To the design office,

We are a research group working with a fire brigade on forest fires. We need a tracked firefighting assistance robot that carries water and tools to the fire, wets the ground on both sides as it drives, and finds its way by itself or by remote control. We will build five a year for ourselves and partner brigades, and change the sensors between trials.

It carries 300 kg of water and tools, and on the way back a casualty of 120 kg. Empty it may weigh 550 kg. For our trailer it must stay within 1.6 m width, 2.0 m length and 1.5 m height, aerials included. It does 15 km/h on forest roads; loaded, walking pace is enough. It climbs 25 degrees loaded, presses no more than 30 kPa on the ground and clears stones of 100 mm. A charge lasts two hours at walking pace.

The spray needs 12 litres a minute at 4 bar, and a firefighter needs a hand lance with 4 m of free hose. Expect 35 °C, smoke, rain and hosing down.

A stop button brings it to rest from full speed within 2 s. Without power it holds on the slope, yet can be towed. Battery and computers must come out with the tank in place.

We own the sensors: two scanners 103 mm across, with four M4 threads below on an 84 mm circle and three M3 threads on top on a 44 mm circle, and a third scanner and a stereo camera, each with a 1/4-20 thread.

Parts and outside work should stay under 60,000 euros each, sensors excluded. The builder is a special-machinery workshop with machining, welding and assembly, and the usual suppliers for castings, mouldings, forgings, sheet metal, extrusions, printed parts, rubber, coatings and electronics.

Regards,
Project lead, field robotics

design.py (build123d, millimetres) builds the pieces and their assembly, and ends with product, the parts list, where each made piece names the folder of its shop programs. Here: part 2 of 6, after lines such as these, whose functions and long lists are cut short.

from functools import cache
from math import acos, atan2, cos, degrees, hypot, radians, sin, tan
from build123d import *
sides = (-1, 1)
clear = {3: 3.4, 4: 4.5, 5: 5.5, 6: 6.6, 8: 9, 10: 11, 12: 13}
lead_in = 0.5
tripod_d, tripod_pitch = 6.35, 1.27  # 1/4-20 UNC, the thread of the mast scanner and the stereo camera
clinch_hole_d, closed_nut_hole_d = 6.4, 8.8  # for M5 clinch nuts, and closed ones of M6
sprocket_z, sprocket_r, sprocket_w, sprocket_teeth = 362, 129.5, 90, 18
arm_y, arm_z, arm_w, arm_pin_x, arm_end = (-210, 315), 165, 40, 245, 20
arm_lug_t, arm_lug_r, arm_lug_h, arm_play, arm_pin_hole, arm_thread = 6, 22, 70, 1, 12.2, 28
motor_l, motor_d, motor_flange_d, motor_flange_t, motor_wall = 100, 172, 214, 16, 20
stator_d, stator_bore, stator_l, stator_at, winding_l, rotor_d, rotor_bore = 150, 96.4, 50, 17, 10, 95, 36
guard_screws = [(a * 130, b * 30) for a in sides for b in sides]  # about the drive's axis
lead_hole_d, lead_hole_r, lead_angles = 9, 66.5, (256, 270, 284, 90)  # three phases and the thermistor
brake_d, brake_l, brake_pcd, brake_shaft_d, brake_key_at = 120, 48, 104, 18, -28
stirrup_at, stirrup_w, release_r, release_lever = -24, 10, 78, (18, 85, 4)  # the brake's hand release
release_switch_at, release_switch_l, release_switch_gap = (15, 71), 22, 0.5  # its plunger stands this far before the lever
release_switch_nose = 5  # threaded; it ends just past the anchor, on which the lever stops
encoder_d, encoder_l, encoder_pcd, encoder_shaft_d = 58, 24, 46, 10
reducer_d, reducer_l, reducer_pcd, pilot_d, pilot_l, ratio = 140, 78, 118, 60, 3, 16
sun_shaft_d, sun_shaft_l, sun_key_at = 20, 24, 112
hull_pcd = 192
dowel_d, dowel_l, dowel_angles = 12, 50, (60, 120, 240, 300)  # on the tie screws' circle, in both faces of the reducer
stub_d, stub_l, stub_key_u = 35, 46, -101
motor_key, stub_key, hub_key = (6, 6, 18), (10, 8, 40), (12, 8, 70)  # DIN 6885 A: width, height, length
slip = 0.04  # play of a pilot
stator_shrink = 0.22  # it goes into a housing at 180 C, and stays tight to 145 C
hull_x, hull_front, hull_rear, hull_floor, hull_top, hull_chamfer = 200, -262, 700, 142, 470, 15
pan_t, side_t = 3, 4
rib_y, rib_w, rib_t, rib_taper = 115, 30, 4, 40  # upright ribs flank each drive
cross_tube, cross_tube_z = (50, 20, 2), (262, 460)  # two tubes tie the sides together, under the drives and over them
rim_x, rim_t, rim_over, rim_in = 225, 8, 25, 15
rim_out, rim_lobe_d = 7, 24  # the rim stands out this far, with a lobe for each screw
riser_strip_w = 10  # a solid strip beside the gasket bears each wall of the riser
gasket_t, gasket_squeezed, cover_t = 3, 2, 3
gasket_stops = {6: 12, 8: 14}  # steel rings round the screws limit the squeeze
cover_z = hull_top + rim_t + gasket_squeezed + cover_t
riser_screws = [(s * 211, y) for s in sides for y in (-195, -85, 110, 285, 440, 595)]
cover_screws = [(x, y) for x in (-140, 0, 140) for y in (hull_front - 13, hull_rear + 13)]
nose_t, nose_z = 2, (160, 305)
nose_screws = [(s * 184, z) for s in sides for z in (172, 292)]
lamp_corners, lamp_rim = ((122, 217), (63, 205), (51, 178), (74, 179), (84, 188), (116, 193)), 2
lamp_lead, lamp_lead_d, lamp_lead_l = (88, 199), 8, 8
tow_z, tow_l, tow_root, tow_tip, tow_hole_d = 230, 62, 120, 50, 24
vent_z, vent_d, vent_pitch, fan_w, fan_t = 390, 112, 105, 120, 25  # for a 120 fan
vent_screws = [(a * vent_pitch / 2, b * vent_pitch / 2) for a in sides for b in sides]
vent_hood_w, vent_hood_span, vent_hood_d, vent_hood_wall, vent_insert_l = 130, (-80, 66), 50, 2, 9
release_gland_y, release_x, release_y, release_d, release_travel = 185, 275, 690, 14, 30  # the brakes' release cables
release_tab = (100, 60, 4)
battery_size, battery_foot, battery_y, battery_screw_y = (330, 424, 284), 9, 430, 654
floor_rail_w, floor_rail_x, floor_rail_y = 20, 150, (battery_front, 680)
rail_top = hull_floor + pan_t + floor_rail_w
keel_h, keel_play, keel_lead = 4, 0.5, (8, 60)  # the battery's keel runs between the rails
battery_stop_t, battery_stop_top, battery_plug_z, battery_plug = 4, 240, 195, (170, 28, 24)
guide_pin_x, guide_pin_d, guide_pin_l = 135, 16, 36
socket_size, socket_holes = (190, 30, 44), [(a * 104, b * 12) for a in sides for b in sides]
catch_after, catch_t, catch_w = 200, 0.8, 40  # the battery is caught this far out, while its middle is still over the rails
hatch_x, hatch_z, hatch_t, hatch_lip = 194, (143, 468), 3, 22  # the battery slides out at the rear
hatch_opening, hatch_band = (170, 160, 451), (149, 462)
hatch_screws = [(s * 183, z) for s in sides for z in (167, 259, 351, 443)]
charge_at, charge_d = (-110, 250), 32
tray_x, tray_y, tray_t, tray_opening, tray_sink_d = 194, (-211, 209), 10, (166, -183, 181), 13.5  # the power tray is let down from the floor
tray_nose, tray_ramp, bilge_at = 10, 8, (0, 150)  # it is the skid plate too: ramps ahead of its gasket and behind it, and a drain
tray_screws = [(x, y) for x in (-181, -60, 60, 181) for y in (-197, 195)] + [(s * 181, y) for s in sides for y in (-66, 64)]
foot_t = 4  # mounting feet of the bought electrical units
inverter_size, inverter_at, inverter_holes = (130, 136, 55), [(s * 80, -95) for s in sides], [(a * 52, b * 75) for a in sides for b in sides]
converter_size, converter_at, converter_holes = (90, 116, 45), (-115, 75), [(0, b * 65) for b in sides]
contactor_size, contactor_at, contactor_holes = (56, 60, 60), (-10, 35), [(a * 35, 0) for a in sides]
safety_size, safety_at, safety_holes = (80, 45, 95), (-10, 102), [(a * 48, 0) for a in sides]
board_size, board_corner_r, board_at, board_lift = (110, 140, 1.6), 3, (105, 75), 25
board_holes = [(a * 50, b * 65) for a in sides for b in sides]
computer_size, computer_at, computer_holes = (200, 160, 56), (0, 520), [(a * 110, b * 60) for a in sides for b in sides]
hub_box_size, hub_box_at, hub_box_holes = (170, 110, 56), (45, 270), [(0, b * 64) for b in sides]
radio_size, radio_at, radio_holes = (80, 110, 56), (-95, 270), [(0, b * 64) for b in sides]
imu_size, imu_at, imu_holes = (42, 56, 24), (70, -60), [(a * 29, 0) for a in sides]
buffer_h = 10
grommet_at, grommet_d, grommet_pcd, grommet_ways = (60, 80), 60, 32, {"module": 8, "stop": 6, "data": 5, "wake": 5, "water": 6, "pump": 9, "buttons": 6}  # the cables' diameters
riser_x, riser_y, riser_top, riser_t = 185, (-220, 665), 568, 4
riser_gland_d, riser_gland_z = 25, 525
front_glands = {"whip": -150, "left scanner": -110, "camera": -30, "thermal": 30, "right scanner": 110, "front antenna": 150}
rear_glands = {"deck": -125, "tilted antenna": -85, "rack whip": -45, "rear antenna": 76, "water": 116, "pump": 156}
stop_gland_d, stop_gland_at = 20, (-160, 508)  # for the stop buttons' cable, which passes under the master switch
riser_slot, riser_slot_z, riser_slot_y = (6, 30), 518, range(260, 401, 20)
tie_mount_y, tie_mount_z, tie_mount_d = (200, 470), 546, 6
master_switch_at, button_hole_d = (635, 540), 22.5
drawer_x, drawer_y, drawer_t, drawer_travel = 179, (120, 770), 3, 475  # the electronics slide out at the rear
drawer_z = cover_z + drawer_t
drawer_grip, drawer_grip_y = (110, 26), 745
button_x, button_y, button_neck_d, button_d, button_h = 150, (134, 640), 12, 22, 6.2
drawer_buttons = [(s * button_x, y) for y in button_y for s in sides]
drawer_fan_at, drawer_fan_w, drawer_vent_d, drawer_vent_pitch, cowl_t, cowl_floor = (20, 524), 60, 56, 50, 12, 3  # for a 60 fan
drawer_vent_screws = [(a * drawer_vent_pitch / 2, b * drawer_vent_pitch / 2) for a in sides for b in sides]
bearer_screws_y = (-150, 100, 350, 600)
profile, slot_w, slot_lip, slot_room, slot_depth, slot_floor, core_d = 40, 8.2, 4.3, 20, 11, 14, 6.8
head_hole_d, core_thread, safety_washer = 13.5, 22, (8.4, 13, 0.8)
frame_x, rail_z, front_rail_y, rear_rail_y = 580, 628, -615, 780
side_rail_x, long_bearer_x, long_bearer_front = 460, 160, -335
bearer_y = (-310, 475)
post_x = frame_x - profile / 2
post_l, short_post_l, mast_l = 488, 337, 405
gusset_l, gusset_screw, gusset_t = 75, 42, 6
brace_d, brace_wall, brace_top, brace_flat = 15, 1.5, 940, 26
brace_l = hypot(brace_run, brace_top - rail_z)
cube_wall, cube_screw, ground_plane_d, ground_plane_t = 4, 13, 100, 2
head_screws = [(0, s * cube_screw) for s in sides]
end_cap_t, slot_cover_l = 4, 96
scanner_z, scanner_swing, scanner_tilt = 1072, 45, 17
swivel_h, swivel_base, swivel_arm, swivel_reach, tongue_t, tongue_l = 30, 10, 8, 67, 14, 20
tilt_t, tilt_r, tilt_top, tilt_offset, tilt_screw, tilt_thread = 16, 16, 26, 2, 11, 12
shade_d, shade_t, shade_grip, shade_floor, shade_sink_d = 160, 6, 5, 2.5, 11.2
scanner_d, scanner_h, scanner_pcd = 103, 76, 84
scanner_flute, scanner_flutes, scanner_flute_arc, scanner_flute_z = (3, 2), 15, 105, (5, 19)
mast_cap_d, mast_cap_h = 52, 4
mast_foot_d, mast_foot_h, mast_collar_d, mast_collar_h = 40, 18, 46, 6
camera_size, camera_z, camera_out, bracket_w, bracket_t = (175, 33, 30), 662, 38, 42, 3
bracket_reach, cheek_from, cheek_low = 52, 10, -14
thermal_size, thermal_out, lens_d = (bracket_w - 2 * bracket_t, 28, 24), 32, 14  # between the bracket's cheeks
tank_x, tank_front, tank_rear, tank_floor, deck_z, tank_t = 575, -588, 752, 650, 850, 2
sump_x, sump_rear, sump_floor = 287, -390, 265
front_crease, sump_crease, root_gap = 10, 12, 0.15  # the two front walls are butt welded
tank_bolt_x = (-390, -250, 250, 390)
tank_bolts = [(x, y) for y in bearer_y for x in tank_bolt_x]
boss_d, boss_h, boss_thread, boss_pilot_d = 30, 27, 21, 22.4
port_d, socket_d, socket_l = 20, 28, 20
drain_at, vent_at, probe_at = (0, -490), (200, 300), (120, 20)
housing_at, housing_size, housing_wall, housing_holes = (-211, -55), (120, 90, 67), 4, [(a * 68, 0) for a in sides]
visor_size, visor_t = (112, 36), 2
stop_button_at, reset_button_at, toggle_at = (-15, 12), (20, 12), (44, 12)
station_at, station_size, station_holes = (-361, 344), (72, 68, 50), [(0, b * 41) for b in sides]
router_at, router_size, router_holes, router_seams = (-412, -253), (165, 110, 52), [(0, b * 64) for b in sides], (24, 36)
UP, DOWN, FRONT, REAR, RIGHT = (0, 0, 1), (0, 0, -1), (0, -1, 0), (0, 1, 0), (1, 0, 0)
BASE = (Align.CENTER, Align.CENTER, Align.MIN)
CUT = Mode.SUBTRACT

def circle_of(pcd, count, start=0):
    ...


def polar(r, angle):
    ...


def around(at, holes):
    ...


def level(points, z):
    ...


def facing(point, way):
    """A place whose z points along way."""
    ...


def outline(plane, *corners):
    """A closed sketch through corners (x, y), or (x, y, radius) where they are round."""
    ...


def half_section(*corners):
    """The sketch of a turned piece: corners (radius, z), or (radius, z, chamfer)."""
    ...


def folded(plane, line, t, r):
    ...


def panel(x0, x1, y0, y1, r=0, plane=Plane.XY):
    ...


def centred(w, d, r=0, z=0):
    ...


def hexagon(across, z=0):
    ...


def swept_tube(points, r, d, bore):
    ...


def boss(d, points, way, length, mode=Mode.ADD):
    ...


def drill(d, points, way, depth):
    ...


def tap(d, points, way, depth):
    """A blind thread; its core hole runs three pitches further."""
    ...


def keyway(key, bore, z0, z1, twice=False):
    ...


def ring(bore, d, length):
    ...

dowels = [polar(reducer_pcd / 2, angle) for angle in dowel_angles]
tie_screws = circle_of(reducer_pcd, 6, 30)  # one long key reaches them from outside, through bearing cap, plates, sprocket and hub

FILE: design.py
@cache
def make_stator():
    r, bore = (stator_d + stator_shrink) / 2, stator_bore / 2
    with BuildPart() as stator:  # core and end windings
        revolve(outline(Plane.XZ, (bore, 0), (bore + 2, 0), (bore + 2, -winding_l, 4), (r - 4, -winding_l, 4), (r - 4, 0), (r, 0), (r, stator_l), (r - 4, stator_l), (r - 4, stator_l + winding_l, 4),
                        (bore + 2, stator_l + winding_l, 4), (bore + 2, stator_l), (bore, stator_l)))
    return stator.part


@cache
def make_reducer_ring():
    pilot = (pilot_d - slip) / 2
    with BuildPart() as piece:
        revolve(half_section((20.1, -pilot_l), (pilot, -pilot_l, lead_in), (pilot, 0), (reducer_d / 2, 0, 2), (reducer_d / 2, reducer_l, 2), (pilot, reducer_l), (pilot, reducer_l + pilot_l, lead_in), (25.1, reducer_l + pilot_l),
                             (25.1, reducer_l - 6), (50, reducer_l - 6), (50, 6), (20.1, 6)))
        drill(clear[8], level(tie_screws, 0), UP, reducer_l)
        drill(dowel_d, level(dowels, 0), UP, reducer_l)
    return piece.part


@cache
def make_reducer_sun():
    with BuildPart() as sun:
        revolve(half_section((sun_shaft_d / 2, -2), (20, -2), (20, 6.1), (24, 6.1), (24, 30), (0, 30), (0, sun_shaft_l + 2), (sun_shaft_d / 2, sun_shaft_l + 2)))
        keyway(motor_key, sun_shaft_d, -2, sun_shaft_l)
    return sun.part


@cache
def make_reducer_carrier():
    top = reducer_l + pilot_l
    with BuildPart() as carrier:
        revolve(half_section((0, 30.1), (49.9, 30.1), (49.9, reducer_l - 6.1), (25, reducer_l - 6.1), (25, top), (stub_d / 2, top), (stub_d / 2, top - stub_l - 1), (0, top - stub_l - 1)))
        keyway(stub_key, stub_d, top - stub_l, top, twice=True)
    return carrier.part


@cache
def make_brake_body():
    """z = 0 lies on the end shield."""
    (w, reach, t), (x, y), root = release_lever, release_switch_at, brake_d / 2 - 10
    with BuildPart() as brake:  # a cable draws the lever of its stirrup toward the anchor, and lifts it; the stirrup is drawn at rest
        add(Pos(0, 0, stirrup_at) * ring(brake_d - 2, brake_d + 8, stirrup_w))
        extrude(panel(-brake_d, brake_d, -brake_d, -stirrup_w), -brake_l, mode=CUT)
        for z in (stirrup_at, -brake_l):
            extrude(outline(Plane.XY.offset(z), (-w / 2, root), (x + 8, root), (x + 8, y + 8, 3), (w / 2, reach, 3), (-w / 2, reach, 3)), t)
        drill(8, [(x, y, -brake_l)], UP, t)
        drill(5, [(0, lead_hole_r, 0), (0, release_r, 0)], DOWN, brake_l)
        revolve(half_section((17, 0), (brake_d / 2, 0), (brake_d / 2, -brake_l, 3), (11, -brake_l), (11, -26), (17, -26), (17, -12.1), (45, -12.1), (45, -3.9), (17, -3.9)))
        drill(clear[6], level(circle_of(brake_pcd, 3), 0), DOWN, brake_l)
        drill(3, level(circle_of(encoder_pcd, 2), -brake_l), UP, 9)
    return brake.part


release_switch_reach = brake_l + stirrup_at - release_switch_gap


@cache
def make_release_switch():
    """z = 0 lies on the anchor of the brake's hand release."""
    with BuildPart() as switch:  # the lever presses its plunger in, and so forces its contact open, before the brake lifts
        revolve(half_section((0, -release_switch_reach), (2, -release_switch_reach, 0.8), (2, -release_switch_nose), (4, -release_switch_nose, lead_in),
                             (4, 0), (5, 0), (5, release_switch_l, 1), (0, release_switch_l)))
        extrude(hexagon(11), 4)
    return switch.part


@cache
def make_brake_disc():
    with BuildPart() as disc:
        revolve(half_section((brake_shaft_d / 2, -4), (44, -4), (44, -12), (16, -12), (16, -24), (brake_shaft_d / 2, -24)))
        keyway(motor_key, brake_shaft_d, -24, -4)
    return disc.part


@cache
def make_encoder_body():
    with BuildPart() as encoder:
        revolve(half_section((9.1, 0), (encoder_d / 2, 0), (encoder_d / 2, -encoder_l, 2), (0, -encoder_l), (0, -21), (9.1, -21), (9.1, -14), (16, -14), (16, -10), (9.1, -10)))
        drill(clear[3], level(circle_of(encoder_pcd, 2), 0), DOWN, encoder_l)
    return encoder.part


@cache
def make_encoder_disc():
    with BuildPart() as disc:  # its hub is bonded to the shaft
        revolve(half_section((encoder_shaft_d / 2 + 0.01, -1), (9, -1), (9, -10.1), (15, -10.1), (15, -13.9), (9, -13.9), (9, -19), (encoder_shaft_d / 2 + 0.01, -19)))
    return disc.part


# ---------------------------------------------------------------- Hull

hull_line = [(hull_front, hull_top), (hull_front, hull_floor + hull_chamfer), (hull_front + hull_chamfer, hull_floor), (hull_rear, hull_floor), (hull_rear, hull_top)]
pan_x = hull_x - side_t


def lamp_shape(plane, s=1, grow=0):
    with BuildSketch(plane) as shape:
        add(outline(Plane.XY, *[(s * x, z, 3) for x, z in lamp_corners]))
        if grow:
            offset(amount=grow)
    return shape.sketch


def opening(size, plane=Plane.XY):
    return panel(-size[0], *size, 6, plane)


closed_nuts = [([(x, hull_front, z) for x, z in nose_screws], REAR), (level(tray_screws, hull_floor), UP), ([(x, hull_rear, z) for x, z in hatch_screws], FRONT)]


@cache
def make_hull_pan():
    with BuildPart() as pan:
        extrude(folded(Plane.YZ, hull_line, pan_t, 4), pan_x, both=True)
        drill(lamp_lead_d + 0.5, [(s * lamp_lead[0], hull_front, lamp_lead[1]) for s in sides], REAR, pan_t)
        extrude(opening(tray_opening, Plane.XY.offset(hull_floor)), pan_t, mode=CUT)
        extrude(opening(hatch_opening, Plane.XZ.offset(-hull_rear)), pan_t, mode=CUT)
        for points, way in closed_nuts:
            drill(closed_nut_hole_d, points, way, pan_t)
        drill(vent_d, [(0, hull_front, vent_z)], REAR, pan_t)
        drill(clear[4], [(x, hull_front, vent_z + z) for x, z in vent_screws], REAR, pan_t)
    return pan.part


@cache
def make_hull_side():
    """Flat in x (the robot's y) and y (its z), with a towing ear at the rear."""
    ear = [(hull_rear, tow_z - tow_root / 2), *[(hull_rear + tow_l, tow_z + s * tow_tip / 2, 20) for s in sides], (hull_rear, tow_z + tow_root / 2)]
    with BuildPart() as side:
        extrude(outline(Plane.XY, hull_line[0], *[(*c, 4 + pan_t) for c in hull_line[1:-1]], *ear, hull_line[-1]), side_t)
        drill(motor_d + 0.6, [(0, sprocket_z, 0)], UP, side_t)
        drill(clear[10], level(around((0, sprocket_z), circle_of(hull_pcd, 8, 22.5)), 0), UP, side_t)
        drill(tow_hole_d, [(hull_rear + tow_l / 2, tow_z, 0)], UP, side_t)
        drill(12, [(release_gland_y, sprocket_z, 0)], UP, side_t)
        drill(closed_nut_hole_d, level(around((0, sprocket_z), guard_screws), 0), UP, side_t)
    return side.part


@cache
def make_side_rib():
    """Flat in x and y (the robot's z); it stands on the floor, and is welded to side and rim."""
    floor, edge, end = hull_floor + pan_t, pan_x - rib_w, hull_x - rim_in
    with BuildPart() as rib:
        extrude(outline(Plane.XY, (end, floor), (pan_x - 4, floor), (pan_x, floor + 4), (pan_x, hull_top - 4), (pan_x - 4, hull_top), (end, hull_top), (edge, hull_top - rib_taper), (edge, floor + rib_taper)), rib_t)
    return rib.part


@cache
def make_cross_tube():
    w, h, wall = cross_tube
    with BuildPart() as tube:  # the two track units lean against each other through it
        extrude(panel(-w / 2, w / 2, -h / 2, h / 2, 2 * wall, Plane.YZ), pan_x, both=True)
        extrude(panel(wall - w / 2, w / 2 - wall, wall - h / 2, h / 2 - wall, wall, Plane.YZ), pan_x, both=True, mode=CUT)
    return tube.part


@cache
def make_release_tab():
    """Flat in x (from the release handle, outward) and y (up)."""
    w, h, t = release_tab
    root = hull_x - release_x
    with BuildPart() as tab:
        extrude(outline(Plane.XY, (root, -h / 2), (root + w, -h / 3, 12), (root + w, h / 3, 12), (root, h / 2)), t)
        drill(release_d + 0.5, [(0, 0, 0)], UP, t)
    return tab.part


release_l, release_room = 50, (-44, -6)  # length behind the tab, and the room in which the rod's collar runs


@cache
def make_release_fitting():
    r = release_d / 2
    with BuildPart() as fitting:
        revolve(half_section((0, -release_l), (r, -release_l, 2), (r, 0), (10, 0), (10, 8, 1), (3, 8), (3, release_room[1]), (4.5, release_room[1]), (4.5, release_room[0]), (0, release_room[0])))
    return fitting.part


@cache
def make_release_handle():
    collar = release_room[1] - release_travel
    with BuildPart() as handle:  # pulled and given a quarter turn, it holds the brake off
        revolve(half_section((0, release_room[0]), (4.45, release_room[0]), (4.45, collar), (2.95, collar), (2.95, 26), (0, 26)))
        extrude(centred(14, 70, 6, 26), 16)
    return handle.part


def hull_frame(t, hole_d, inside):
    """Rim and gasket share their outline and screw holes, all of which lie outside the hull's walls."""
    with BuildPart() as piece:
        extrude(panel(-hull_x - rim_out, hull_x + rim_out, hull_front - rim_out, hull_rear + rim_out, rim_out), t)
        boss(rim_lobe_d, level(riser_screws + cover_screws, 0), UP, t)
        extrude(opening((inside, hull_front + rim_in, hull_rear - rim_in)), t, mode=CUT)
        drill(hole_d, level(riser_screws + cover_screws, 0), UP, t)
    return piece.part


@cache
def make_hull_rim():
    return hull_frame(rim_t, 8, hull_x - rim_in)


@cache
def make_hull_gasket():
    return hull_frame(gasket_t, gasket_stops[8] + 0.5, hull_x - rim_in + riser_strip_w + 0.5)


@cache
def make_riser_strip():
    with BuildPart() as strip:  # as thick as the squeezed gasket
        extrude(panel(-riser_strip_w / 2, riser_strip_w / 2, *riser_y), gasket_squeezed)
    return strip.part


cover_studs = around(imu_at, imu_holes) + drawer_buttons


@cache
def make_hull_cover():
    with BuildPart() as cover:
        extrude(panel(-rim_x, rim_x, hull_front - rim_over, hull_rear + rim_over, 12), cover_t)
        drill(clear[8], level(riser_screws + cover_screws, 0), UP, cover_t)
        drill(grommet_d, [(*grommet_at, 0)], UP, cover_t)
        drill(5, level(cover_studs, 0), UP, cover_t)
    return cover.part


def hatch_gasket(x, span, size, screws):
    with BuildPart() as gasket:
        extrude(panel(-x, x, *span, 8), gasket_t)
        extrude(opening(size), gasket_t, mode=CUT)
        drill(gasket_stops[6] + 0.5, level(screws, 0), UP, gasket_t)
    return gasket.part


def make_hatch_gasket():
    return hatch_gasket(hatch_x, hatch_band, hatch_opening, hatch_screws)


def make_tray_gasket():
    return hatch_gasket(tray_x, tray_y, tray_opening, tray_screws)


hatch_y = hull_rear + gasket_squeezed
hatch_face = hatch_y + hatch_t


@cache
def make_battery_hatch():
    """Its two lips keep it flat on the gasket."""
    line = [(hatch_y + hatch_lip, hatch_z[1]), (hatch_y, hatch_z[1]), (hatch_y, hatch_z[0]), (hatch_y + hatch_lip, hatch_z[0])]
    with BuildPart() as hatch:
        extrude(folded(Plane.YZ, line, hatch_t, hatch_t), hatch_x, both=True)
        for d, holes in ((clear[6], hatch_screws), (vent_d, [(0, vent_z)]), (clear[4], around((0, vent_z), vent_screws)), (charge_d + 0.5, [charge_at])):
            drill(d, [(x, hatch_y, z) for x, z in holes], REAR, hatch_t)
    return hatch.part


charge_l = 30


@cache
def make_charge_socket():
    with BuildPart() as socket:
        revolve(half_section((0, -charge_l), (charge_d / 2, -charge_l, 1), (charge_d / 2, 0), (22, 0), (22, 5, 1), (19, 5), (19, 20, 2), (0, 20)))
    return socket.part


@cache
def make_floor_rail():
    with BuildPart() as rail:
        extrude(panel(-floor_rail_w / 2, floor_rail_w / 2, *floor_rail_y), floor_rail_w)
        drill(8, [(0, battery_screw_y, 0)], UP, floor_rail_w)
    return rail.part


socket_studs = around((0, battery_plug_z), socket_holes)


@cache
def make_battery_stop():
    """Flat in x and y (the robot's z): a bulkhead that stops the battery, holds its front down by the guide pins, and carries its socket."""
    floor, (w, h, _) = hull_floor + pan_t, battery_plug
    with BuildPart() as stop:
        extrude(panel(-pan_x, pan_x, floor, battery_stop_top), battery_stop_t)
        extrude(panel(-w / 2 - 1, w / 2 + 1, battery_plug_z - h / 2 - 1, battery_plug_z + h / 2 + 1, 4), battery_stop_t, mode=CUT)
        drill(guide_pin_d + 0.5, [(s * guide_pin_x, battery_plug_z, 0) for s in sides], UP, battery_stop_t)
        drill(5, level(socket_studs, 0), UP, battery_stop_t)
        drill(24, [(x, floor, 0) for x in (-176, 0, 176)], UP, battery_stop_t)  # water runs forward to the drain
    return stop.part


@cache
def make_arm_lug():
    root = hull_x - arm_pin_x
    with BuildPart() as lug:
        extrude(outline(Plane.XY, (root, -arm_lug_r), (arm_lug_r, -arm_lug_r, 16), (arm_lug_r, arm_lug_r - 6, 16), (root, arm_lug_h - arm_lug_r)), arm_lug_t)
        drill(12.4, [(0, 0, 0)], UP, arm_lug_t)
    return lug.part


@cache
def make_nose_plate():
    with BuildPart() as plate:
        extrude(panel(-hull_x, hull_x, *nose_z, 6), nose_t)
        for s in sides:
            extrude(lamp_shape(Plane.XY, s, 0.5), nose_t, mode=CUT)
        drill(clear[6], level(nose_screws, 0), UP, nose_t)
    return plate.part


@cache
def make_lamp(s):
    """It is bedded on the hull in sealant, which also closes the hole for its lead; its rim covers the edge of the nose plate."""
    face = Plane.XZ.offset(nose_t - hull_front)
    with BuildPart() as lamp:
        extrude(lamp_shape(face, s), nose_t, dir=REAR)
        extrude(lamp_shape(face, s, lamp_rim), lamp_rim, dir=FRONT)
        boss(lamp_lead_d, [(s * lamp_lead[0], hull_front, lamp_lead[1])], REAR, lamp_lead_l)
    return lamp.part


def fan(w, d, screws, hole_d, hole_l):
    with BuildPart() as piece:
        extrude(centred(w, w, 4), fan_t)
        drill(d, [(0, 0, 0)], UP, fan_t)
        boss(0.4 * d, [(0, 0, 1)], UP, fan_t - 1)
        with Locations((0, 0, fan_t - 3)):
            Box(w - 2, 5, 3, align=BASE)
        with Locations((0, 0, 11)), PolarLocations(0.32 * d, 7):
            Box(0.3 * d, 0.2 * d, 1.5, rotation=(40, 0, 0))
        drill(hole_d, level(screws, 0), UP, hole_l)
    return piece.part


def make_fan():
    return fan(fan_w, vent_d, vent_screws, clear[4], fan_t)


def make_drawer_fan():
    return fan(drawer_fan_w, drawer_vent_d, drawer_vent_screws, 4, 12)


@cache
def make_vent_hood():
    """y points up. It is open only below; two baffles throw spray back, and the filter mat above them is left out."""
    (low, top), x, t = vent_hood_span, vent_hood_w / 2, vent_hood_wall
    with BuildPart() as hood:
        extrude(outline(Plane.YZ, (low, 0), (top, 0), (top, 18, 4), (top - 30, vent_hood_d, 8), (low, vent_hood_d)), x, both=True)
        extrude(outline(Plane.YZ, (low, t), (top - t, t), (top - t, 17, 2), (top - 31, vent_hood_d - t, 6), (low, vent_hood_d - t)), x - t, both=True, mode=CUT)
        for root, tip in (((low + 18, t), (low + 6, 28)), ((low + 44, vent_hood_d - t), (low + 32, 22))):
            extrude(outline(Plane.YZ, root, tip, (tip[0] + t, tip[1]), (root[0] + t, root[1])), x - t, both=True)
        boss(11, level(vent_screws, 0), UP, vent_insert_l + t)
        drill(vent_d, [(0, 0, 0)], UP, t)
        drill(4, level(vent_screws, 0), UP, vent_insert_l)
    return hood.part


@cache
def make_drawer_cowl():
    inside = drawer_vent_pitch - 10
    with BuildPart() as cowl:
        extrude(centred(drawer_fan_w + 2, drawer_fan_w + 2, 4), cowl_floor)
        extrude(centred(inside, drawer_fan_w, 4), cowl_t)
        extrude(centred(inside - 4, drawer_fan_w - 4, 2), cowl_t - 2, mode=CUT)
        with Locations((0, 0, cowl_t)), GridLocations(0, 8, 1, 7):
            Box(inside - 8, 5.5, 6, mode=CUT)
        drill(clear[4], level(drawer_vent_screws, 0), UP, cowl_floor)
    return cowl.part


tray_units = [p for at in inverter_at for p in around(at, inverter_holes)] + around(converter_at, converter_holes) + around(contactor_at, contactor_holes) + around(safety_at, safety_holes)
battery_screws = [(s * floor_rail_x, battery_screw_y) for s in sides]
tray_ends = (tray_y[0] - tray_nose, tray_y[1] + tray_nose)


def tray_blank():
    with BuildPart() as blank:
        extrude(panel(-tray_x, tray_x, *tray_ends, 2), tray_t)
    return blank.part


@cache
def make_power_tray():
    with BuildPart() as tray:  # the inverters' heat sink
        add(tray_blank())
        for s, y in zip(sides, tray_ends):
            extrude(outline(Plane.YZ, (y, 0), (y, tray_ramp), (y - s * tray_ramp, 0)), tray_x, both=True, mode=CUT)
        with Locations(*[facing(point, DOWN) for point in level(tray_screws, 0)]):
            CounterSinkHole(clear[6] / 2, tray_sink_d / 2, counter_sink_angle=90)
        for d, holes in ((5, tray_units), (3, around(board_at, board_holes)), (12, [bilge_at])):
            drill(d, level(holes, 0), UP, tray_t)
    return tray.part


@cache
def make_bilge_valve():
    with BuildPart() as valve:  # flush on both sides; its lips let water out and none in
        revolve(half_section((3, 0), (6, 0, lead_in), (6, tray_t, lead_in), (3, tray_t), (0.1, 6), (3, 8.5)))
        extrude(hexagon(7), 4, mode=CUT)
    return valve.part


@cache
def make_controller_board():
    with BuildPart() as board:
        extrude(centred(*board_size[:2], board_corner_r), board_size[2])
        drill(3.2, level(board_holes, 0), UP, board_size[2])
    return board.part


@cache
def make_board_spacer():
    with BuildPart() as spacer:
        extrude(hexagon(5.5), board_lift)
        drill(3, [(0, 0, 0)], UP, board_lift)
    return spacer.part


# Keyed M12 sockets: the wall that they stand on, the place along it, and the height. They stand 26 apart at least, with 65 free in front for the plug.
plug_size = (13, 10)


def socket_row(way, z, names, places):
    return {name: (way, along, z) for name, along in zip(names, places)}


hub_sockets = {**socket_row(FRONT, 41, ("left scanner", "camera", "thermal", "module", "front antenna", "right scanner"), range(-70, 71, 28)), "inertial unit": (FRONT, -28, 15),
               **socket_row(REAR, 41, ("deck", "radio", "computer", "fan", "rear antenna"), (-70, -42, 14, 42, 70))}
radio_sockets = {**socket_row(FRONT, 18, ("stop", "data"), (-18, 18)), "whip": (FRONT, -18, 45),
                 **socket_row(REAR, 18, ("tilted antenna", "computer"), (-18, 18)), **socket_row(REAR, 45, ("rack whip", "hub"), (-18, 18))}
computer_sockets, imu_sockets = {"hub": (FRONT, 20, 38), "radio": (FRONT, -30, 14)}, {"hub": (REAR, 0, 12)}
deck_socket_z = 26
deck_sockets = {**socket_row(REAR, deck_socket_z, ("rear stop", "hub", "water", "mast"), (-54, -24, 24, 54)), **socket_row(FRONT, deck_socket_z, ("router", "front stop", "reset", "mode"), (-54, -24, 24, 54)),
                **socket_row(RIGHT, deck_socket_z, ("probe", "gauge", "valve"), (-28, 0, 28)), "buttons": ((-1, 0, 0), 0, deck_socket_z)}


def socket_foot(size, way, along, z):
    return Vector(way[0] * size[0] / 2 if way[0] else along, way[1] * size[1] / 2 if way[1] else along, z)


def case(size, holes, hole_d=clear[5], fins=0, sockets=None):
    """The case of a bought electrical unit, with a foot at each screw."""
    w, d, h = size
    with BuildPart() as unit:
        extrude(centred(w, d, 5), h)
        for x, y in holes:
            inward = (x, 0) if abs(y) > d / 2 else (0, y)
            extrude(panel(min(x, inward[0]) - 7, max(x, inward[0]) + 7, min(y, inward[1]) - 7, max(y, inward[1]) + 7, 3), foot_t)
        drill(hole_d, level(holes, 0), UP, foot_t)
        for socket in (sockets or {}).values():
            boss(plug_size[0], [socket_foot(size, *socket)], socket[0], plug_size[1])
        if fins:
            with Locations((0, 0, h)), GridLocations((w - 20) / (fins - 1), 0, fins, 1):
                Box(6, d, 14, mode=CUT)
    return unit.part


post_h = 12  # terminal posts and sockets
phase_posts, plus_post, minus_post, inverter_plugs = [(x, -15) for x in (-30, 0, 30)], (22, 52), (-22, 52), [(x, -52) for x in (-30, 0, 30)]
contactor_in, contactor_out, contactor_coil, contactor_mirror = (0, 18), [(s * 14, -17) for s in sides], (19, 14), (-19, 14)
safety_posts = {"mirror": (-30, -11), "left switch": (-30, 11), "right switch": (13, 11), "buttons": (9, -11), "stop": (30, -11), "board": (30, 11)}
converter_in, converter_out = (25, 40), (25, -20)
socket_posts = {"auxiliary": -75, "left minus": -45, "plus": -10, "data": 20, "right minus": 45, "wake": 75}
battery_charge = (110, 140)


@cache
def make_inverter():
    with BuildPart() as inverter:
        add(case(inverter_size, inverter_holes))
        boss(14, level([*phase_posts, plus_post, minus_post, *inverter_plugs], inverter_size[2]), UP, post_h)
    return inverter.part


@cache
def make_converter():
    with BuildPart() as converter:
        add(case(converter_size, converter_holes))
        boss(14, level([converter_in, converter_out], converter_size[2]), UP, post_h)
    return converter.part


@cache
def make_contactor():
    with BuildPart() as contactor:
        add(case(contactor_size, contactor_holes))
        boss(13, level([contactor_in, *contactor_out, contactor_coil, contactor_mirror], contactor_size[2]), UP, post_h)
    return contactor.part


@cache
def make_safety_controller():
    with BuildPart() as controller:
        add(case(safety_size, safety_holes))
        boss(13, level(safety_posts.values(), safety_size[2]), UP, post_h)
    return controller.part


@cache
def make_battery():
    w, d, h = battery_size
    plug_z, keel = battery_plug_z - rail_top, floor_rail_x - floor_rail_w / 2 - keel_play
    with BuildPart() as battery:
        extrude(centred(w, d, 12), h)
        extrude(panel(-w / 2, w / 2, 0, battery_screw_y - battery_y + 12, 6), battery_foot)
        drill(clear[8], [(x, y - battery_y, 0) for x, y in battery_screws], UP, battery_foot)
        keel_side = [(keel - keel_lead[0], -d / 2), (keel, keel_lead[1] - d / 2), (keel, d / 2)]
        extrude(outline(Plane.XY, *keel_side, *[(-x, y) for x, y in keel_side[::-1]]), keel_h, dir=DOWN)
        with Locations(Pos(0, -d / 2, plug_z) * Rot(90, 0, 0)):
            add(battery_nose())
        boss(18, [(battery_charge[0], d / 2, battery_charge[1])], REAR, post_h)
        extrude(panel(-40, 40, 85, 135, 8, Plane.XZ.offset(-d / 2)), 22, dir=REAR)  # service disconnect with the main fuse, behind the hatch
        add(swept_tube([(-75, d / 2 - 1, 45), (-75, d / 2 + 40, 45), (75, d / 2 + 40, 45), (75, d / 2 - 1, 45)], 20, 14, 10))  # handle
    return battery.part


def battery_nose():
    """The plug, between two taper pins that find the bulkhead first."""
    with BuildPart() as pin:
        revolve(half_section((0, 0), (guide_pin_d / 2, 0), (guide_pin_d / 2, guide_pin_l - 12), (guide_pin_d / 4, guide_pin_l), (0, guide_pin_l)))
    with BuildPart() as nose:
        extrude(centred(*battery_plug[:2], 4), battery_plug[2])
        with GridLocations(2 * guide_pin_x, 0, 2, 1):
            add(pin.part)
    return nose.part


@cache
def make_battery_catch():
    """On the battery's side. Its step meets the rear wall; pressed in by its tail, it lets the battery out onto a trolley."""
    x, y = battery_size[0] / 2, hull_rear - pan_t - catch_after - battery_y - catch_t
    with BuildPart() as catch:
        extrude(folded(Plane.XY, [(x + 3.2, y + 45), (x + 3.2, y), (x + 7, y), (x, y - 90), (x, y - 120)], catch_t, 0.5), catch_w)
    return catch.part


@cache
def make_battery_socket():
    """z = 0 lies on the bulkhead, and y points up."""
    w, d, h = socket_size
    with BuildPart() as socket:
        extrude(centred(w, h, 4), d)
        extrude(centred(2 * socket_holes[-1][0] + 16, h, 4), foot_t)
        extrude(centred(battery_plug[0] + 1, battery_plug[1] + 1, 4), battery_plug[2] - battery_stop_t + 2, mode=CUT)
        drill(clear[5], level(socket_holes, 0), UP, foot_t)
        boss(14, [(x, h / 2, d / 2) for x in socket_posts.values()], REAR, post_h)
    return socket.part


@cache
def make_buffer():
    with BuildPart() as buffer:
        boss(15, [(0, 0, 0)], UP, buffer_h)
        boss(5, [(0, 0, buffer_h)], UP, 12)
        drill(5, [(0, 0, 0)], UP, 6)
    return buffer.part


def grommet(hole_d, t):
    r = hole_d / 2
    with BuildPart() as piece:
        revolve(half_section((r - 3, -2), (r + 1.5, -2, 0.8), (r + 1.5, 0), (r, 0), (r, t), (r + 4, t), (r + 4, t + 3, 1), (r - 3, t + 3)))
    return piece.part


entry_ways = dict(zip(grommet_ways, [*circle_of(grommet_pcd, len(grommet_ways) - 1, 90), (0, 0)]))


@cache
def make_cable_entry():
    with BuildPart() as entry:  # a split grommet, laid round leads that have their plugs on; it grips each
        add(grommet(grommet_d, cover_t))
        boss(grommet_d, [(0, 0, 0)], UP, cover_t + 3)
        for name, d in grommet_ways.items():
            drill(d, [(*entry_ways[name], 0)], UP, cover_t + 3)
    return entry.part


riser_line = [(-rim_x, cover_z), (riser_t - riser_x, cover_z), (riser_t - riser_x, riser_top - riser_t), (riser_x - riser_t, riser_top - riser_t), (riser_x - riser_t, cover_z), (rim_x, cover_z)]
riser_r = 5
bearer_screws = [(s * long_bearer_x, y) for s in sides for y in bearer_screws_y]


tie_mounts = [(-riser_x, y, tie_mount_z) for y in tie_mount_y]


@cache
def make_riser():
    w, h = riser_slot
    with BuildPart() as riser:
        extrude(folded(Plane.XZ.offset(-riser_y[1]), riser_line, riser_t, riser_r), riser_y[1] - riser_y[0])
        drill(clear[8], level(riser_screws, cover_z), UP, riser_t)
        drill(clear[8], level(bearer_screws, riser_top), DOWN, riser_t)
        with BuildSketch(Plane.YZ):  # the air of the drawer's fan leaves here
            with Locations(*[(y, riser_slot_z) for y in riser_slot_y]):
                SlotOverall(h, w, rotation=90)
        extrude(amount=riser_x, both=True, mode=CUT)
        drill(button_hole_d, [(-riser_x, *master_switch_at)], RIGHT, riser_t)
        drill(tie_mount_d, tie_mounts, RIGHT, riser_t)
    return riser.part

@cache
def make_tie_mount():
    """y points up; its barb springs out behind the wall."""
    r = tie_mount_d / 2 - 0.05
    with BuildPart() as mount:
        revolve(half_section((0, 0), (r, 0), (r, -riser_t), (r + 0.5, -riser_t), (r - 1, -riser_t - 3), (0, -riser_t - 3)))
        extrude(outline(Plane.XY, (-2.5, -12), (2.5, -12), (2.5, -4), (9, -4, 2), (9, 5, 2), (-9, 5, 2), (-9, -4, 2), (-2.5, -4)), 10)
        extrude(panel(-3, 3, 4, 6, plane=Plane.XZ), 15, both=True, mode=CUT)
    return mount.part


def gland_wall(x, floor, top, glands):
    with BuildPart() as wall:
        extrude(outline(Plane.XY, (-x, floor), (x, floor), (x, top, riser_r + 0.5), (-x, top, riser_r + 0.5)), riser_t)
        drill(riser_gland_d, [(x, riser_gland_z, 0) for x in glands.values()], UP, riser_t)
    return wall.part


@cache
def make_riser_end():
    return gland_wall(riser_x - riser_t, cover_z, riser_top - riser_t, front_glands)


@cache
def make_drawer_face():
    with BuildPart() as face:
        add(gland_wall(drawer_x, drawer_z, riser_top - riser_t - 2, rear_glands))
        drill(stop_gland_d, [(*stop_gland_at, 0)], UP, riser_t)
        drill(drawer_vent_d, [(*drawer_fan_at, 0)], UP, riser_t)
        drill(clear[4], level(around(drawer_fan_at, drawer_vent_screws), 0), UP, riser_t)
    return face.part


drawer_studs, buffer_studs = around(hub_box_at, hub_box_holes) + around(radio_at, radio_holes), around(computer_at, computer_holes)
front_cover_screws, drawer_screws = cover_screws[::2], cover_screws[1::2]


@cache
def make_drawer():
    """Its notches slide under the front buttons on the cover. The rear buttons run in its slots, hold it down when it is drawn, and stop it."""
    r, front, (near, far), (grip_w, grip_l) = button_neck_d / 2 + 0.5, drawer_y[0], button_y, drawer_grip
    with BuildPart() as drawer:
        extrude(panel(-drawer_x, drawer_x, *drawer_y, 6), drawer_t)
        for x in (-button_x, button_x):
            extrude(outline(Plane.XY, (x - r - 3, front), (x + r + 3, front), (x + r, front + 6), (x + r, near + r + 1, r), (x - r, near + r + 1, r), (x - r, front + 6)), drawer_t, mode=CUT)
            extrude(panel(x - r, x + r, far - drawer_travel - button_neck_d / 2, far + r + 1, r), drawer_t, mode=CUT)
        extrude(panel(-grip_w / 2, grip_w / 2, drawer_grip_y - grip_l / 2, drawer_grip_y + grip_l / 2, grip_l / 2), drawer_t, mode=CUT)
        drill(clear[8], level(drawer_screws, 0), UP, drawer_t)
        drill(5, level(drawer_studs + buffer_studs, 0), UP, drawer_t)
    return drawer.part


@cache
def make_drawer_button():
    """From the top of its head."""
    bore, neck, head = clear[5] / 2, button_neck_d / 2, button_h - drawer_t - 0.2
    with BuildPart() as button:
        revolve(half_section((bore, 0), (button_d / 2, 0), (button_d / 2, head, 1), (neck, head), (neck, button_h), (bore, button_h)))
    return button.part


@cache
def make_master_switch():
    with BuildPart() as switch:
        revolve(half_section((0, -34), (11, -34), (11, 0), (15, 0), (15, 6, 2), (6, 6), (6, 16), (0, 16)))
        extrude(centred(36, 7, 3, 14), 16)
    return switch.part


@cache
def make_panel_nut(d, across):
    with BuildPart() as piece:
        extrude(hexagon(across), 4)
        drill(d, [(0, 0, 0)], UP, 4)
    return piece.part


# ---------------------------------------------------------------- Frame; the profile runs along z

half_profile = profile / 2
slot_corners = [(half_profile - depth, k * w / 2) for k, run in ((-1, 1), (1, -1))
                for depth, w in [(0, slot_w), (slot_lip, slot_w), (slot_lip, slot_room), (slot_depth - 3, slot_room), (slot_depth, slot_floor)][::run]]
corner_void_d, corner_void_at = 5, 15
slot_seat = half_profile - slot_depth  # screw heads bear on the slot's floor


@cache
def profile_section():
    with BuildSketch() as section:
        RectangleRounded(profile, profile, 3)
        with PolarLocations(0, 4):
            add(outline(Plane.XY, *slot_corners), mode=CUT)
        with GridLocations(2 * corner_void_at, 2 * corner_void_at, 2, 2):
            Circle(corner_void_d / 2, mode=CUT)
        Circle(core_d / 2, mode=CUT)
    return section.sketch


def profile_bar(length, tapped=(), screws=(), bolts=()):
    """tapped: the ends (-1, 1) whose core takes an M8 screw. screws: (z, way) of M8 screws whose head sinks into a slot. bolts: z of M10 bolts along x."""
    with BuildPart() as bar:
        extrude(profile_section(), length / 2, both=True)
        for end in tapped:
            drill(8, [(0, 0, end * length / 2)], (0, 0, -end), core_thread)
        for z, way in screws:
            entry = Vector(0, 0, z) - Vector(way) * half_profile
            drill(clear[8], [entry], way, profile)
            drill(head_hole_d, [entry], way, slot_lip + 1)
        for z in bolts:
            drill(clear[10], [(-half_profile, 0, z)], (1, 0, 0), profile)
    return bar.part


UNDER, OVER = (-1, 0, 0), (1, 0, 0)  # a cross member's x points down
rail_screws = [(s * side_rail_x, REAR) for s in sides] + [(s * post_x, UNDER) for s in sides]
seat_screws = [(s * long_bearer_x, OVER) for s in sides]
rear_rail_screws = rail_screws + seat_screws + [(0, UNDER)]
frame_middle = (front_rail_y + rear_rail_y) / 2
side_rail_l = rear_rail_y - front_rail_y - profile
cross_bearer_l = 2 * side_rail_x - profile
outrigger_l = frame_x - side_rail_x - half_profile
long_bearer_l = rear_rail_y + half_profile - long_bearer_front


@cache
def make_front_rail():
    return profile_bar(2 * frame_x, screws=rail_screws)


@cache
def make_rear_rail():
    return profile_bar(2 * frame_x, screws=rear_rail_screws)


@cache
def make_side_rail():
    with BuildPart() as rail:
        add(profile_bar(side_rail_l, sides))
        drill(clear[8], [(-half_profile, 0, y - frame_middle) for y in bearer_y], (1, 0, 0), profile)
    return rail.part


@cache
def make_cross_bearer():
    return profile_bar(cross_bearer_l, sides, seat_screws, tank_bolt_x)


@cache
def make_outrigger():
    with BuildPart() as piece:
        add(profile_bar(outrigger_l))
        drill(clear[8], [(0, 0, -outrigger_l / 2)], UP, outrigger_l)
    return piece.part


@cache
def make_long_bearer():
    return profile_bar(long_bearer_l)


@cache
def make_post():
    return profile_bar(post_l, sides)


@cache
def make_short_post():
    return profile_bar(short_post_l, [-1])


@cache
def make_mast():
    return profile_bar(mast_l, sides)


@cache
def make_end_cap():
    with BuildPart() as cap:
        extrude(centred(profile, profile, 3), end_cap_t)
        boss(core_d + 0.06, [(0, 0, 0)], DOWN, 8)
    return cap.part


@cache
def make_slot_cover():
    """For slot 8, which runs along x; z = 0 is the profile's face. Its barbs spring out behind the lips."""
    leg = slot_w / 2 - 0.05
    half = [(leg + 1.5, 0.8), (leg + 1.5, 0), (leg, 0), (leg, -slot_lip), (leg + 0.45, -slot_lip), (leg - 0.4, -slot_lip - 2), (leg - 0.9, -slot_lip - 2), (leg - 0.9, 0)]
    with BuildPart() as cover:
        extrude(outline(Plane.YZ, *half, *[(-y, z) for y, z in half[::-1]]), slot_cover_l / 2, both=True)
    return cover.part


@cache
def make_gusset():
    with BuildPart() as gusset:
        extrude(outline(Plane.XZ, (0, 0), (gusset_l, 0), (gusset_l, 3), (3, gusset_l), (0, gusset_l)), half_profile - 1, both=True)
        for point, way in (((gusset_screw, 0, 0), UP), ((0, 0, gusset_screw), (1, 0, 0))):
            drill(clear[8], [point], way, gusset_t)
            drill(15, [Vector(point) + Vector(way) * gusset_t], way, gusset_l)
    return gusset.part


brace_end, brace_taper, brace_flat_t = 13, 1.2 * brace_d, 2 * brace_wall
brace_flat_w = 22.7


@cache
def make_brace():
    """Along z from hole to hole; both ends are pressed flat against x = 0."""
    def flat(z, w, t):
        return panel(brace_wall - t / 2, brace_wall + t / 2, -w / 2, w / 2, t / 2, Plane.XY.offset(z))

    def round_at(z, d):
        return panel(brace_d / 2 - d / 2, brace_d / 2 + d / 2, -d / 2, d / 2, d / 2, Plane.XY.offset(z))

    start = brace_flat - brace_end + brace_taper
    with BuildPart() as brace:
        boss(brace_d, [(brace_d / 2, 0, start)], UP, brace_l - 2 * start)
        drill(brace_d - 2 * brace_wall, [(brace_d / 2, 0, start)], UP, brace_l - 2 * start)
        for hole, way in ((0, 1), (brace_l, -1)):
            root, full = hole + way * (brace_flat - brace_end), hole + way * start
            extrude(flat(hole - way * brace_end, brace_flat_w, brace_flat_t), way * brace_flat)
            loft([flat(root, brace_flat_w, brace_flat_t), round_at(full, brace_d)])
            loft([flat(root, brace_flat_w - brace_flat_t, 0.1), round_at(full, brace_d - 2 * brace_wall)], mode=CUT)
            drill(clear[8], [(0, 0, hole)], (1, 0, 0), brace_flat_t)
    return brace.part


@cache
def make_post_head():
    """A length of square tube, open along y."""
    with BuildPart() as head:
        extrude(panel(-half_profile, half_profile, 0, profile, plane=Plane.XZ), half_profile, both=True)
        extrude(panel(cube_wall - half_profile, half_profile - cube_wall, cube_wall, profile - cube_wall, plane=Plane.XZ), half_profile, both=True, mode=CUT)
        drill(clear[8], [(0, 0, 0)], UP, profile)
        drill(clear[5], level(head_screws, profile), DOWN, cube_wall)
        drill(clear[6], [(-half_profile, 0, half_profile)], (1, 0, 0), profile)
    return head.part


@cache
def make_ground_plane():
    with BuildPart() as plane:
        Cylinder(ground_plane_d / 2, ground_plane_t, align=BASE)
        drill(clear[5], level(head_screws, 0), UP, ground_plane_t)
        drill(clear[8], [(0, 0, 0)], UP, ground_plane_t)
    return plane.part


@cache
def make_satellite_antenna():
    with BuildPart() as antenna:
        revolve(outline(Plane.XZ, (0, 0), (32, 0), (31, 17, 8), (0, 17)))
        drill(clear[5], level(head_screws, 0), UP, 17)
        drill(9.5, level(head_screws, 9), UP, 8)
    return antenna.part


# ---------------------------------------------------------------- Scanners and cameras

tongue_way, tongue_side = Vector(*polar(1, 90 - scanner_swing)), Vector(*polar(1, -scanner_swing))
swivel_pivot = Vector(half_profile, swivel_reach) + tongue_way * tongue_l


@cache
def make_swivel_block():
    """On the post's face: x outward, y forward."""
    tip, inner = swivel_pivot + tongue_way * tilt_r, half_profile - swivel_arm
    back = tip - tongue_side * tongue_t
    knee = back - tongue_way * ((back.X - inner) / tongue_way.X)
    with BuildPart() as block:
        extrude(outline(Plane.XY, (-half_profile, 0), (half_profile, 0), (half_profile, swivel_reach, 6), (tip.X, tip.Y, 2), (back.X, back.Y, 2), (inner, knee.Y, 8),
                        (inner, swivel_base, 4.5), (-half_profile, swivel_base, 2)), swivel_h / 2, both=True)
        drill(clear[8], [(0, 0, 0)], REAR, swivel_base)
        drill(8, [swivel_pivot], -tongue_side, tongue_t)
    return block.part


@cache
def make_tilt_block():
    """About its pivot: x outward, y up the scanner's axis."""
    nose = tilt_offset + tilt_screw + 9
    with BuildPart() as block:
        extrude(outline(Plane.XY, (-tilt_r, -tilt_r, tilt_r), (tilt_r, -tilt_r, tilt_r), (nose, 8, 10), (nose, tilt_top), (-tilt_r, tilt_top)), tilt_t / 2, both=True)
        drill(clear[8], [(0, 0, -tilt_t / 2)], UP, tilt_t)
        tap(5, [(tilt_offset + s * tilt_screw, tilt_top, 0) for s in sides], FRONT, tilt_thread)
    return block.part


scanner_screws = circle_of(scanner_pcd, 4)
shade_screws = [(s * tilt_screw, 0) for s in sides]


@cache
def make_lower_shield():
    with BuildPart() as shield:
        revolve(half_section((0, 0), (shade_d / 2, 0, 1), (shade_d / 2, shade_t, 2), (0, shade_t)))
        drill(clear[4], level(circle_of(scanner_pcd, 4, scanner_swing), 0), UP, shade_t)
        with Locations(*level(shade_screws, shade_t)):
            CounterSinkHole(clear[5] / 2, shade_sink_d / 2, counter_sink_angle=90)
    return shield.part


scanner_cap_d, scanner_top_screws = scanner_d - 3, circle_of(44, 3)


@cache
def make_upper_shield():
    """z = 0 lies on the scanner's top."""
    bore = scanner_cap_d / 2 + 0.15
    with BuildPart() as shield:
        revolve(half_section((0, 0), (bore, 0), (bore, -shade_grip, lead_in), (shade_d / 2, -shade_grip, 1), (shade_d / 2, -1), (bore + 6, 4), (32, 4), (30, shade_floor), (0, shade_floor)))
        drill(clear[3], level(scanner_top_screws, 0), UP, shade_floor)
    return shield.part


def scanner_housing(h, window):
    r, cap = scanner_d / 2, (scanner_cap_d if h == scanner_h else scanner_d) / 2
    with BuildPart() as housing:
        revolve(half_section((0, 0), (r, 0, 1.5), (r, window[0], 1), (44, window[0]), (44, window[1]), (cap, window[1]), (cap, h, 1), (0, h)))
        boss(13, [(-40, 0, 11)], (-1, 0, 0), 26)
    return housing.part


corner_window, mast_window, mast_scanner_h = (22, 70), (20, 58), 72


@cache
def make_scanner():
    with BuildPart() as scanner:
        add(scanner_housing(scanner_h, corner_window))
        with Locations((0, 0, scanner_flute_z[0])), PolarLocations(scanner_d / 2, scanner_flutes, -scanner_flute_arc / 2, scanner_flute_arc, endpoint=True):
            Box(2 * scanner_flute[1], scanner_flute[0], scanner_flute_z[1] - scanner_flute_z[0], align=BASE, mode=CUT)
        drill(4, level(scanner_screws, 0), UP, 8)
        drill(3, level(scanner_top_screws, scanner_h), DOWN, 7)
    return scanner.part


@cache
def make_mast_scanner():
    with BuildPart() as scanner:
        add(scanner_housing(mast_scanner_h, mast_window))
        boss(mast_cap_d, [(0, 0, mast_scanner_h)], UP, mast_cap_h)
        drill(tripod_d, [(0, 0, 0)], UP, 10)
    return scanner.part


mast_foot_seat, mast_stud_l, mast_relief, mast_relief_d = 12, 9, 2, 4.6


@cache
def make_mast_foot():
    neck, top = mast_foot_h + mast_relief, mast_foot_h + mast_stud_l
    with BuildPart() as foot:
        revolve(half_section((0, 0), (mast_collar_d / 2, 0, lead_in), (mast_collar_d / 2, mast_collar_h, lead_in), (mast_foot_d / 2, mast_collar_h), (mast_foot_d / 2, mast_foot_h, 1),
                             (mast_relief_d / 2, mast_foot_h), (mast_relief_d / 2, neck), (tripod_d / 2, neck), (tripod_d / 2, top, 0.8), (0, top)))
        drill(clear[5], level(head_screws, 0), UP, mast_foot_h)
        drill(10, level(head_screws, mast_foot_seat), UP, mast_foot_h)
    return foot.part


bracket_top = camera_z - rail_z


@cache
def make_camera_bracket():
    """About its screw in the front rail: a top plate, from which the back and two cheeks are folded down."""
    x, bend = bracket_w / 2, 2 * bracket_t
    cheeks = [(-x, cheek_low), (-x, bracket_top), (x, bracket_top), (x, cheek_low)][::-1]
    cheek = [(-cheek_from, bracket_top), (-bracket_reach, bracket_top), (-bracket_reach, cheek_low, 16), (-cheek_from, cheek_low, 4)]
    with BuildPart() as bracket:
        extrude(folded(Plane.XZ.offset(cheek_from), cheeks, bracket_t, bracket_t), bracket_reach - cheek_from)
        extrude(outline(Plane.YZ, *cheek), x, both=True, mode=Mode.INTERSECT)
        extrude(folded(Plane.YZ, [(0, cheek_low), (0, bracket_top), (-bracket_reach, bracket_top)], bracket_t, bracket_t), x - bend - 1, both=True)
        drill(clear[8], [(0, 0, 0)], FRONT, bracket_t)
        drill(clear[6], [(0, -camera_out, bracket_top)], DOWN, bracket_t)
        drill(clear[4], [(-x, -thermal_out, 0)], RIGHT, bracket_w)
    return bracket.part


@cache
def make_stereo_camera():
    w, d, h = camera_size
    with BuildPart() as camera:
        extrude(panel(-w / 2, w / 2, 0, h, h / 2, Plane.XZ), d / 2, both=True)
        drill(21, [(s * 60, -d / 2, h / 2) for s in sides], REAR, 3)
        boss(12, [(s * 60, 3 - d / 2, h / 2) for s in sides], FRONT, 1.5)
        drill(tripod_d, [(0, 0, 0)], UP, 9)
    return camera.part


@cache
def make_sensor_housing():
    w, d, h = housing_size
    with BuildPart() as housing:
        extrude(centred(w, d, 4), h)
        fillet(housing.edges().group_by(Axis.Z)[-1], 3)
        extrude(centred(2 * housing_holes[1][0] + 16, 20, 6), foot_t)
        extrude(centred(w - 2 * housing_wall, d - 2 * housing_wall, 2), h - housing_wall, mode=CUT)
        drill(clear[5], level(housing_holes, 0), UP, foot_t)
        for at, hole in ((stop_button_at, button_hole_d), (reset_button_at, 12.5), (toggle_at, 12.5)):
            drill(hole, [(*at, h)], DOWN, housing_wall)
    return housing.part


@cache
def make_visor():
    w, h = visor_size
    with BuildPart() as visor:
        extrude(outline(Plane.XY, (-w / 2, 1), (w / 2, 1), (w / 2, h - 8, 14), (w / 4, h, 60), (-w / 4, h, 60), (-w / 2, h - 8, 14)), visor_t)
    return visor.part


@cache
def make_thermal_camera():
    """About the axis of its two screws, on which it is tilted."""
    w, d, h = thermal_size
    with BuildPart() as camera:
        extrude(panel(-d / 2, d / 2, -h / 2, h / 2, 3, Plane.YZ), w / 2, both=True)
        boss(lens_d + 4, [(0, -d / 2, 0)], FRONT, 5)
        drill(lens_d, [(0, -d / 2 - 5, 0)], REAR, 3)
        for s in sides:
            drill(4, [(s * w / 2, 0, 0)], (-s, 0, 0), 9)
    return camera.part


@cache
def make_stop_button():
    with BuildPart() as button:
        revolve(outline(Plane.XZ, (0, -38), (11, -38), (11, 0), (15, 0), (15, 9), (12, 9), (12, 13), (18, 13), (18, 30, 4), (0, 30)))
    return button.part


@cache
def make_reset_button():
    with BuildPart() as button:
        revolve(half_section((0, -18), (6, -18), (6, 0), (8, 0), (8, 2, 1), (4.5, 2), (4.5, 6, 1), (0, 6)))
    return button.part


@cache
def make_toggle_switch():
    with BuildPart() as switch:
        extrude(centred(16, 16, 1, -18), 18 - housing_wall)
        revolve(half_section((0, -housing_wall), (6, -housing_wall), (6, 7), (2, 7), (2.6, 22, 1), (0, 22)))
    return switch.part


@cache
def make_stop_station():
    with BuildPart() as box:
        add(case(station_size, station_holes))
        drill(22, [(0, 0, station_size[2])], DOWN, 10)
        extrude(centred(station_size[0] - 8, station_size[1] - 8, 2), station_size[2] - 10, mode=CUT)
    return box.part


@cache
def make_router():
    w, d, h = router_size
    with BuildPart() as router:
        add(case((w - 16, d, 16), router_holes, clear[6]))
        extrude(outline(Plane.XZ, (-w / 2, 16, 2), (w / 2, 16, 2), (w / 2 - 4, h - 18, 5), (w / 2 - 26, h - 10, 4), (w / 2 - 34, h, 6), (34 - w / 2, h, 6), (26 - w / 2, h - 10, 4), (4 - w / 2, h - 18, 5)), d / 2, both=True)
        for z in router_seams:
            for s in sides:
                extrude(panel(-w / 2, w / 2, s * d / 2 - 2, s * d / 2 + 2, plane=Plane.XY.offset(z)), 2, mode=CUT)
        with Locations((8, 0, h)):
            Cone(16, 7, 14, align=BASE)
            Cone(7, 5, 92, align=BASE)
    return router.part


def aerial(*corners):
    """An antenna on an M8 stud."""
    with BuildPart() as piece:
        revolve(half_section((0, -12), (4, -12), (4, 0), *corners, (0, corners[-1][1])))
    return piece.part


@cache
def make_whip_antenna():
    return aerial((17, 0), (17, 6), (7, 44), (4, 50), (4, 64), (1.2, 66), (1.2, 136), (2.6, 138), (2.6, 150), (1.2, 152), (1.2, 168), (2.8, 170), (2.8, 204), (1.2, 206), (2, 214))


@cache
def make_rod_antenna():
    return aerial((9, 0), (9, 18), (6, 22), (4.5, 163, 2))


@cache
def make_tilted_antenna():
    knuckle, lean = (0, 0, 22), (-sin(radians(39)), 0, cos(radians(39)))
    with BuildPart() as antenna:
        add(aerial((9, 0), (9, 8), (5, 10), (5, 16)))
        boss(22, [(0, -6, knuckle[2])], REAR, 12)
        boss(11, [knuckle], lean, 48)
        boss(8, [knuckle], lean, 185)
    return antenna.part


@cache
def make_deck_socket():
    return aerial((27, 0), (27, 12, 3), (14, 16), (10, 30), (13, 34), (13, 48), (8, 52), (8, 72, 1))


# ---------------------------------------------------------------- Tank

front_wall = (2 * tank_x, deck_z - tank_floor, front_crease)
sump_wall = (2 * sump_x, tank_floor - sump_floor - root_gap, sump_crease)
tank_inside = (tank_floor + tank_t, deck_z - tank_t)


def cross_broken(w, h, rise):
    """One sheet, creased along its diagonals; its edges lie on z = 0."""
    with BuildPart() as wall:
        extrude(centred(w, h), tank_t)
        loft([centred(w, h, z=tank_t), Vertex(0, 0, tank_t + rise)])
        loft([centred(w, h), Vertex(0, 0, rise)], mode=CUT)
    return wall.part


def make_front_wall():
    return cross_broken(*front_wall)


def make_sump_front():
    return cross_broken(*sump_wall)


def trough(x, floor, top, y0, y1):
    with BuildPart() as piece:
        extrude(folded(Plane.XZ.offset(-y1), [(-x, top), (-x, floor), (x, floor), (x, top)], tank_t, tank_t), y1 - y0)
    return piece.part


@cache
def make_tub():
    with BuildPart() as tub:
        add(trough(tank_x, tank_floor, tank_inside[1], tank_front, tank_rear))
        extrude(panel(tank_t - sump_x, sump_x - tank_t, tank_front, sump_rear, plane=Plane.XY.offset(tank_floor)), tank_t, mode=CUT)
        drill(boss_pilot_d, level(tank_bolts, tank_floor), UP, tank_t)
    return tub.part


@cache
def make_sump():
    with BuildPart() as sump:
        add(trough(sump_x, sump_floor, tank_floor, tank_front, sump_rear))
        drill(port_d + 1, [(*drain_at, sump_floor)], UP, tank_t)
    return sump.part


def end_wall(x, floor, top):
    with BuildPart() as wall:
        extrude(outline(Plane.XY, (-x, floor, 2 * tank_t), (x, floor, 2 * tank_t), (x, top), (-x, top)), tank_t)
    return wall.part


@cache
def make_sump_back():
    return end_wall(sump_x, sump_floor, tank_floor)


@cache
def make_rear_wall():
    return end_wall(tank_x, tank_floor, deck_z)
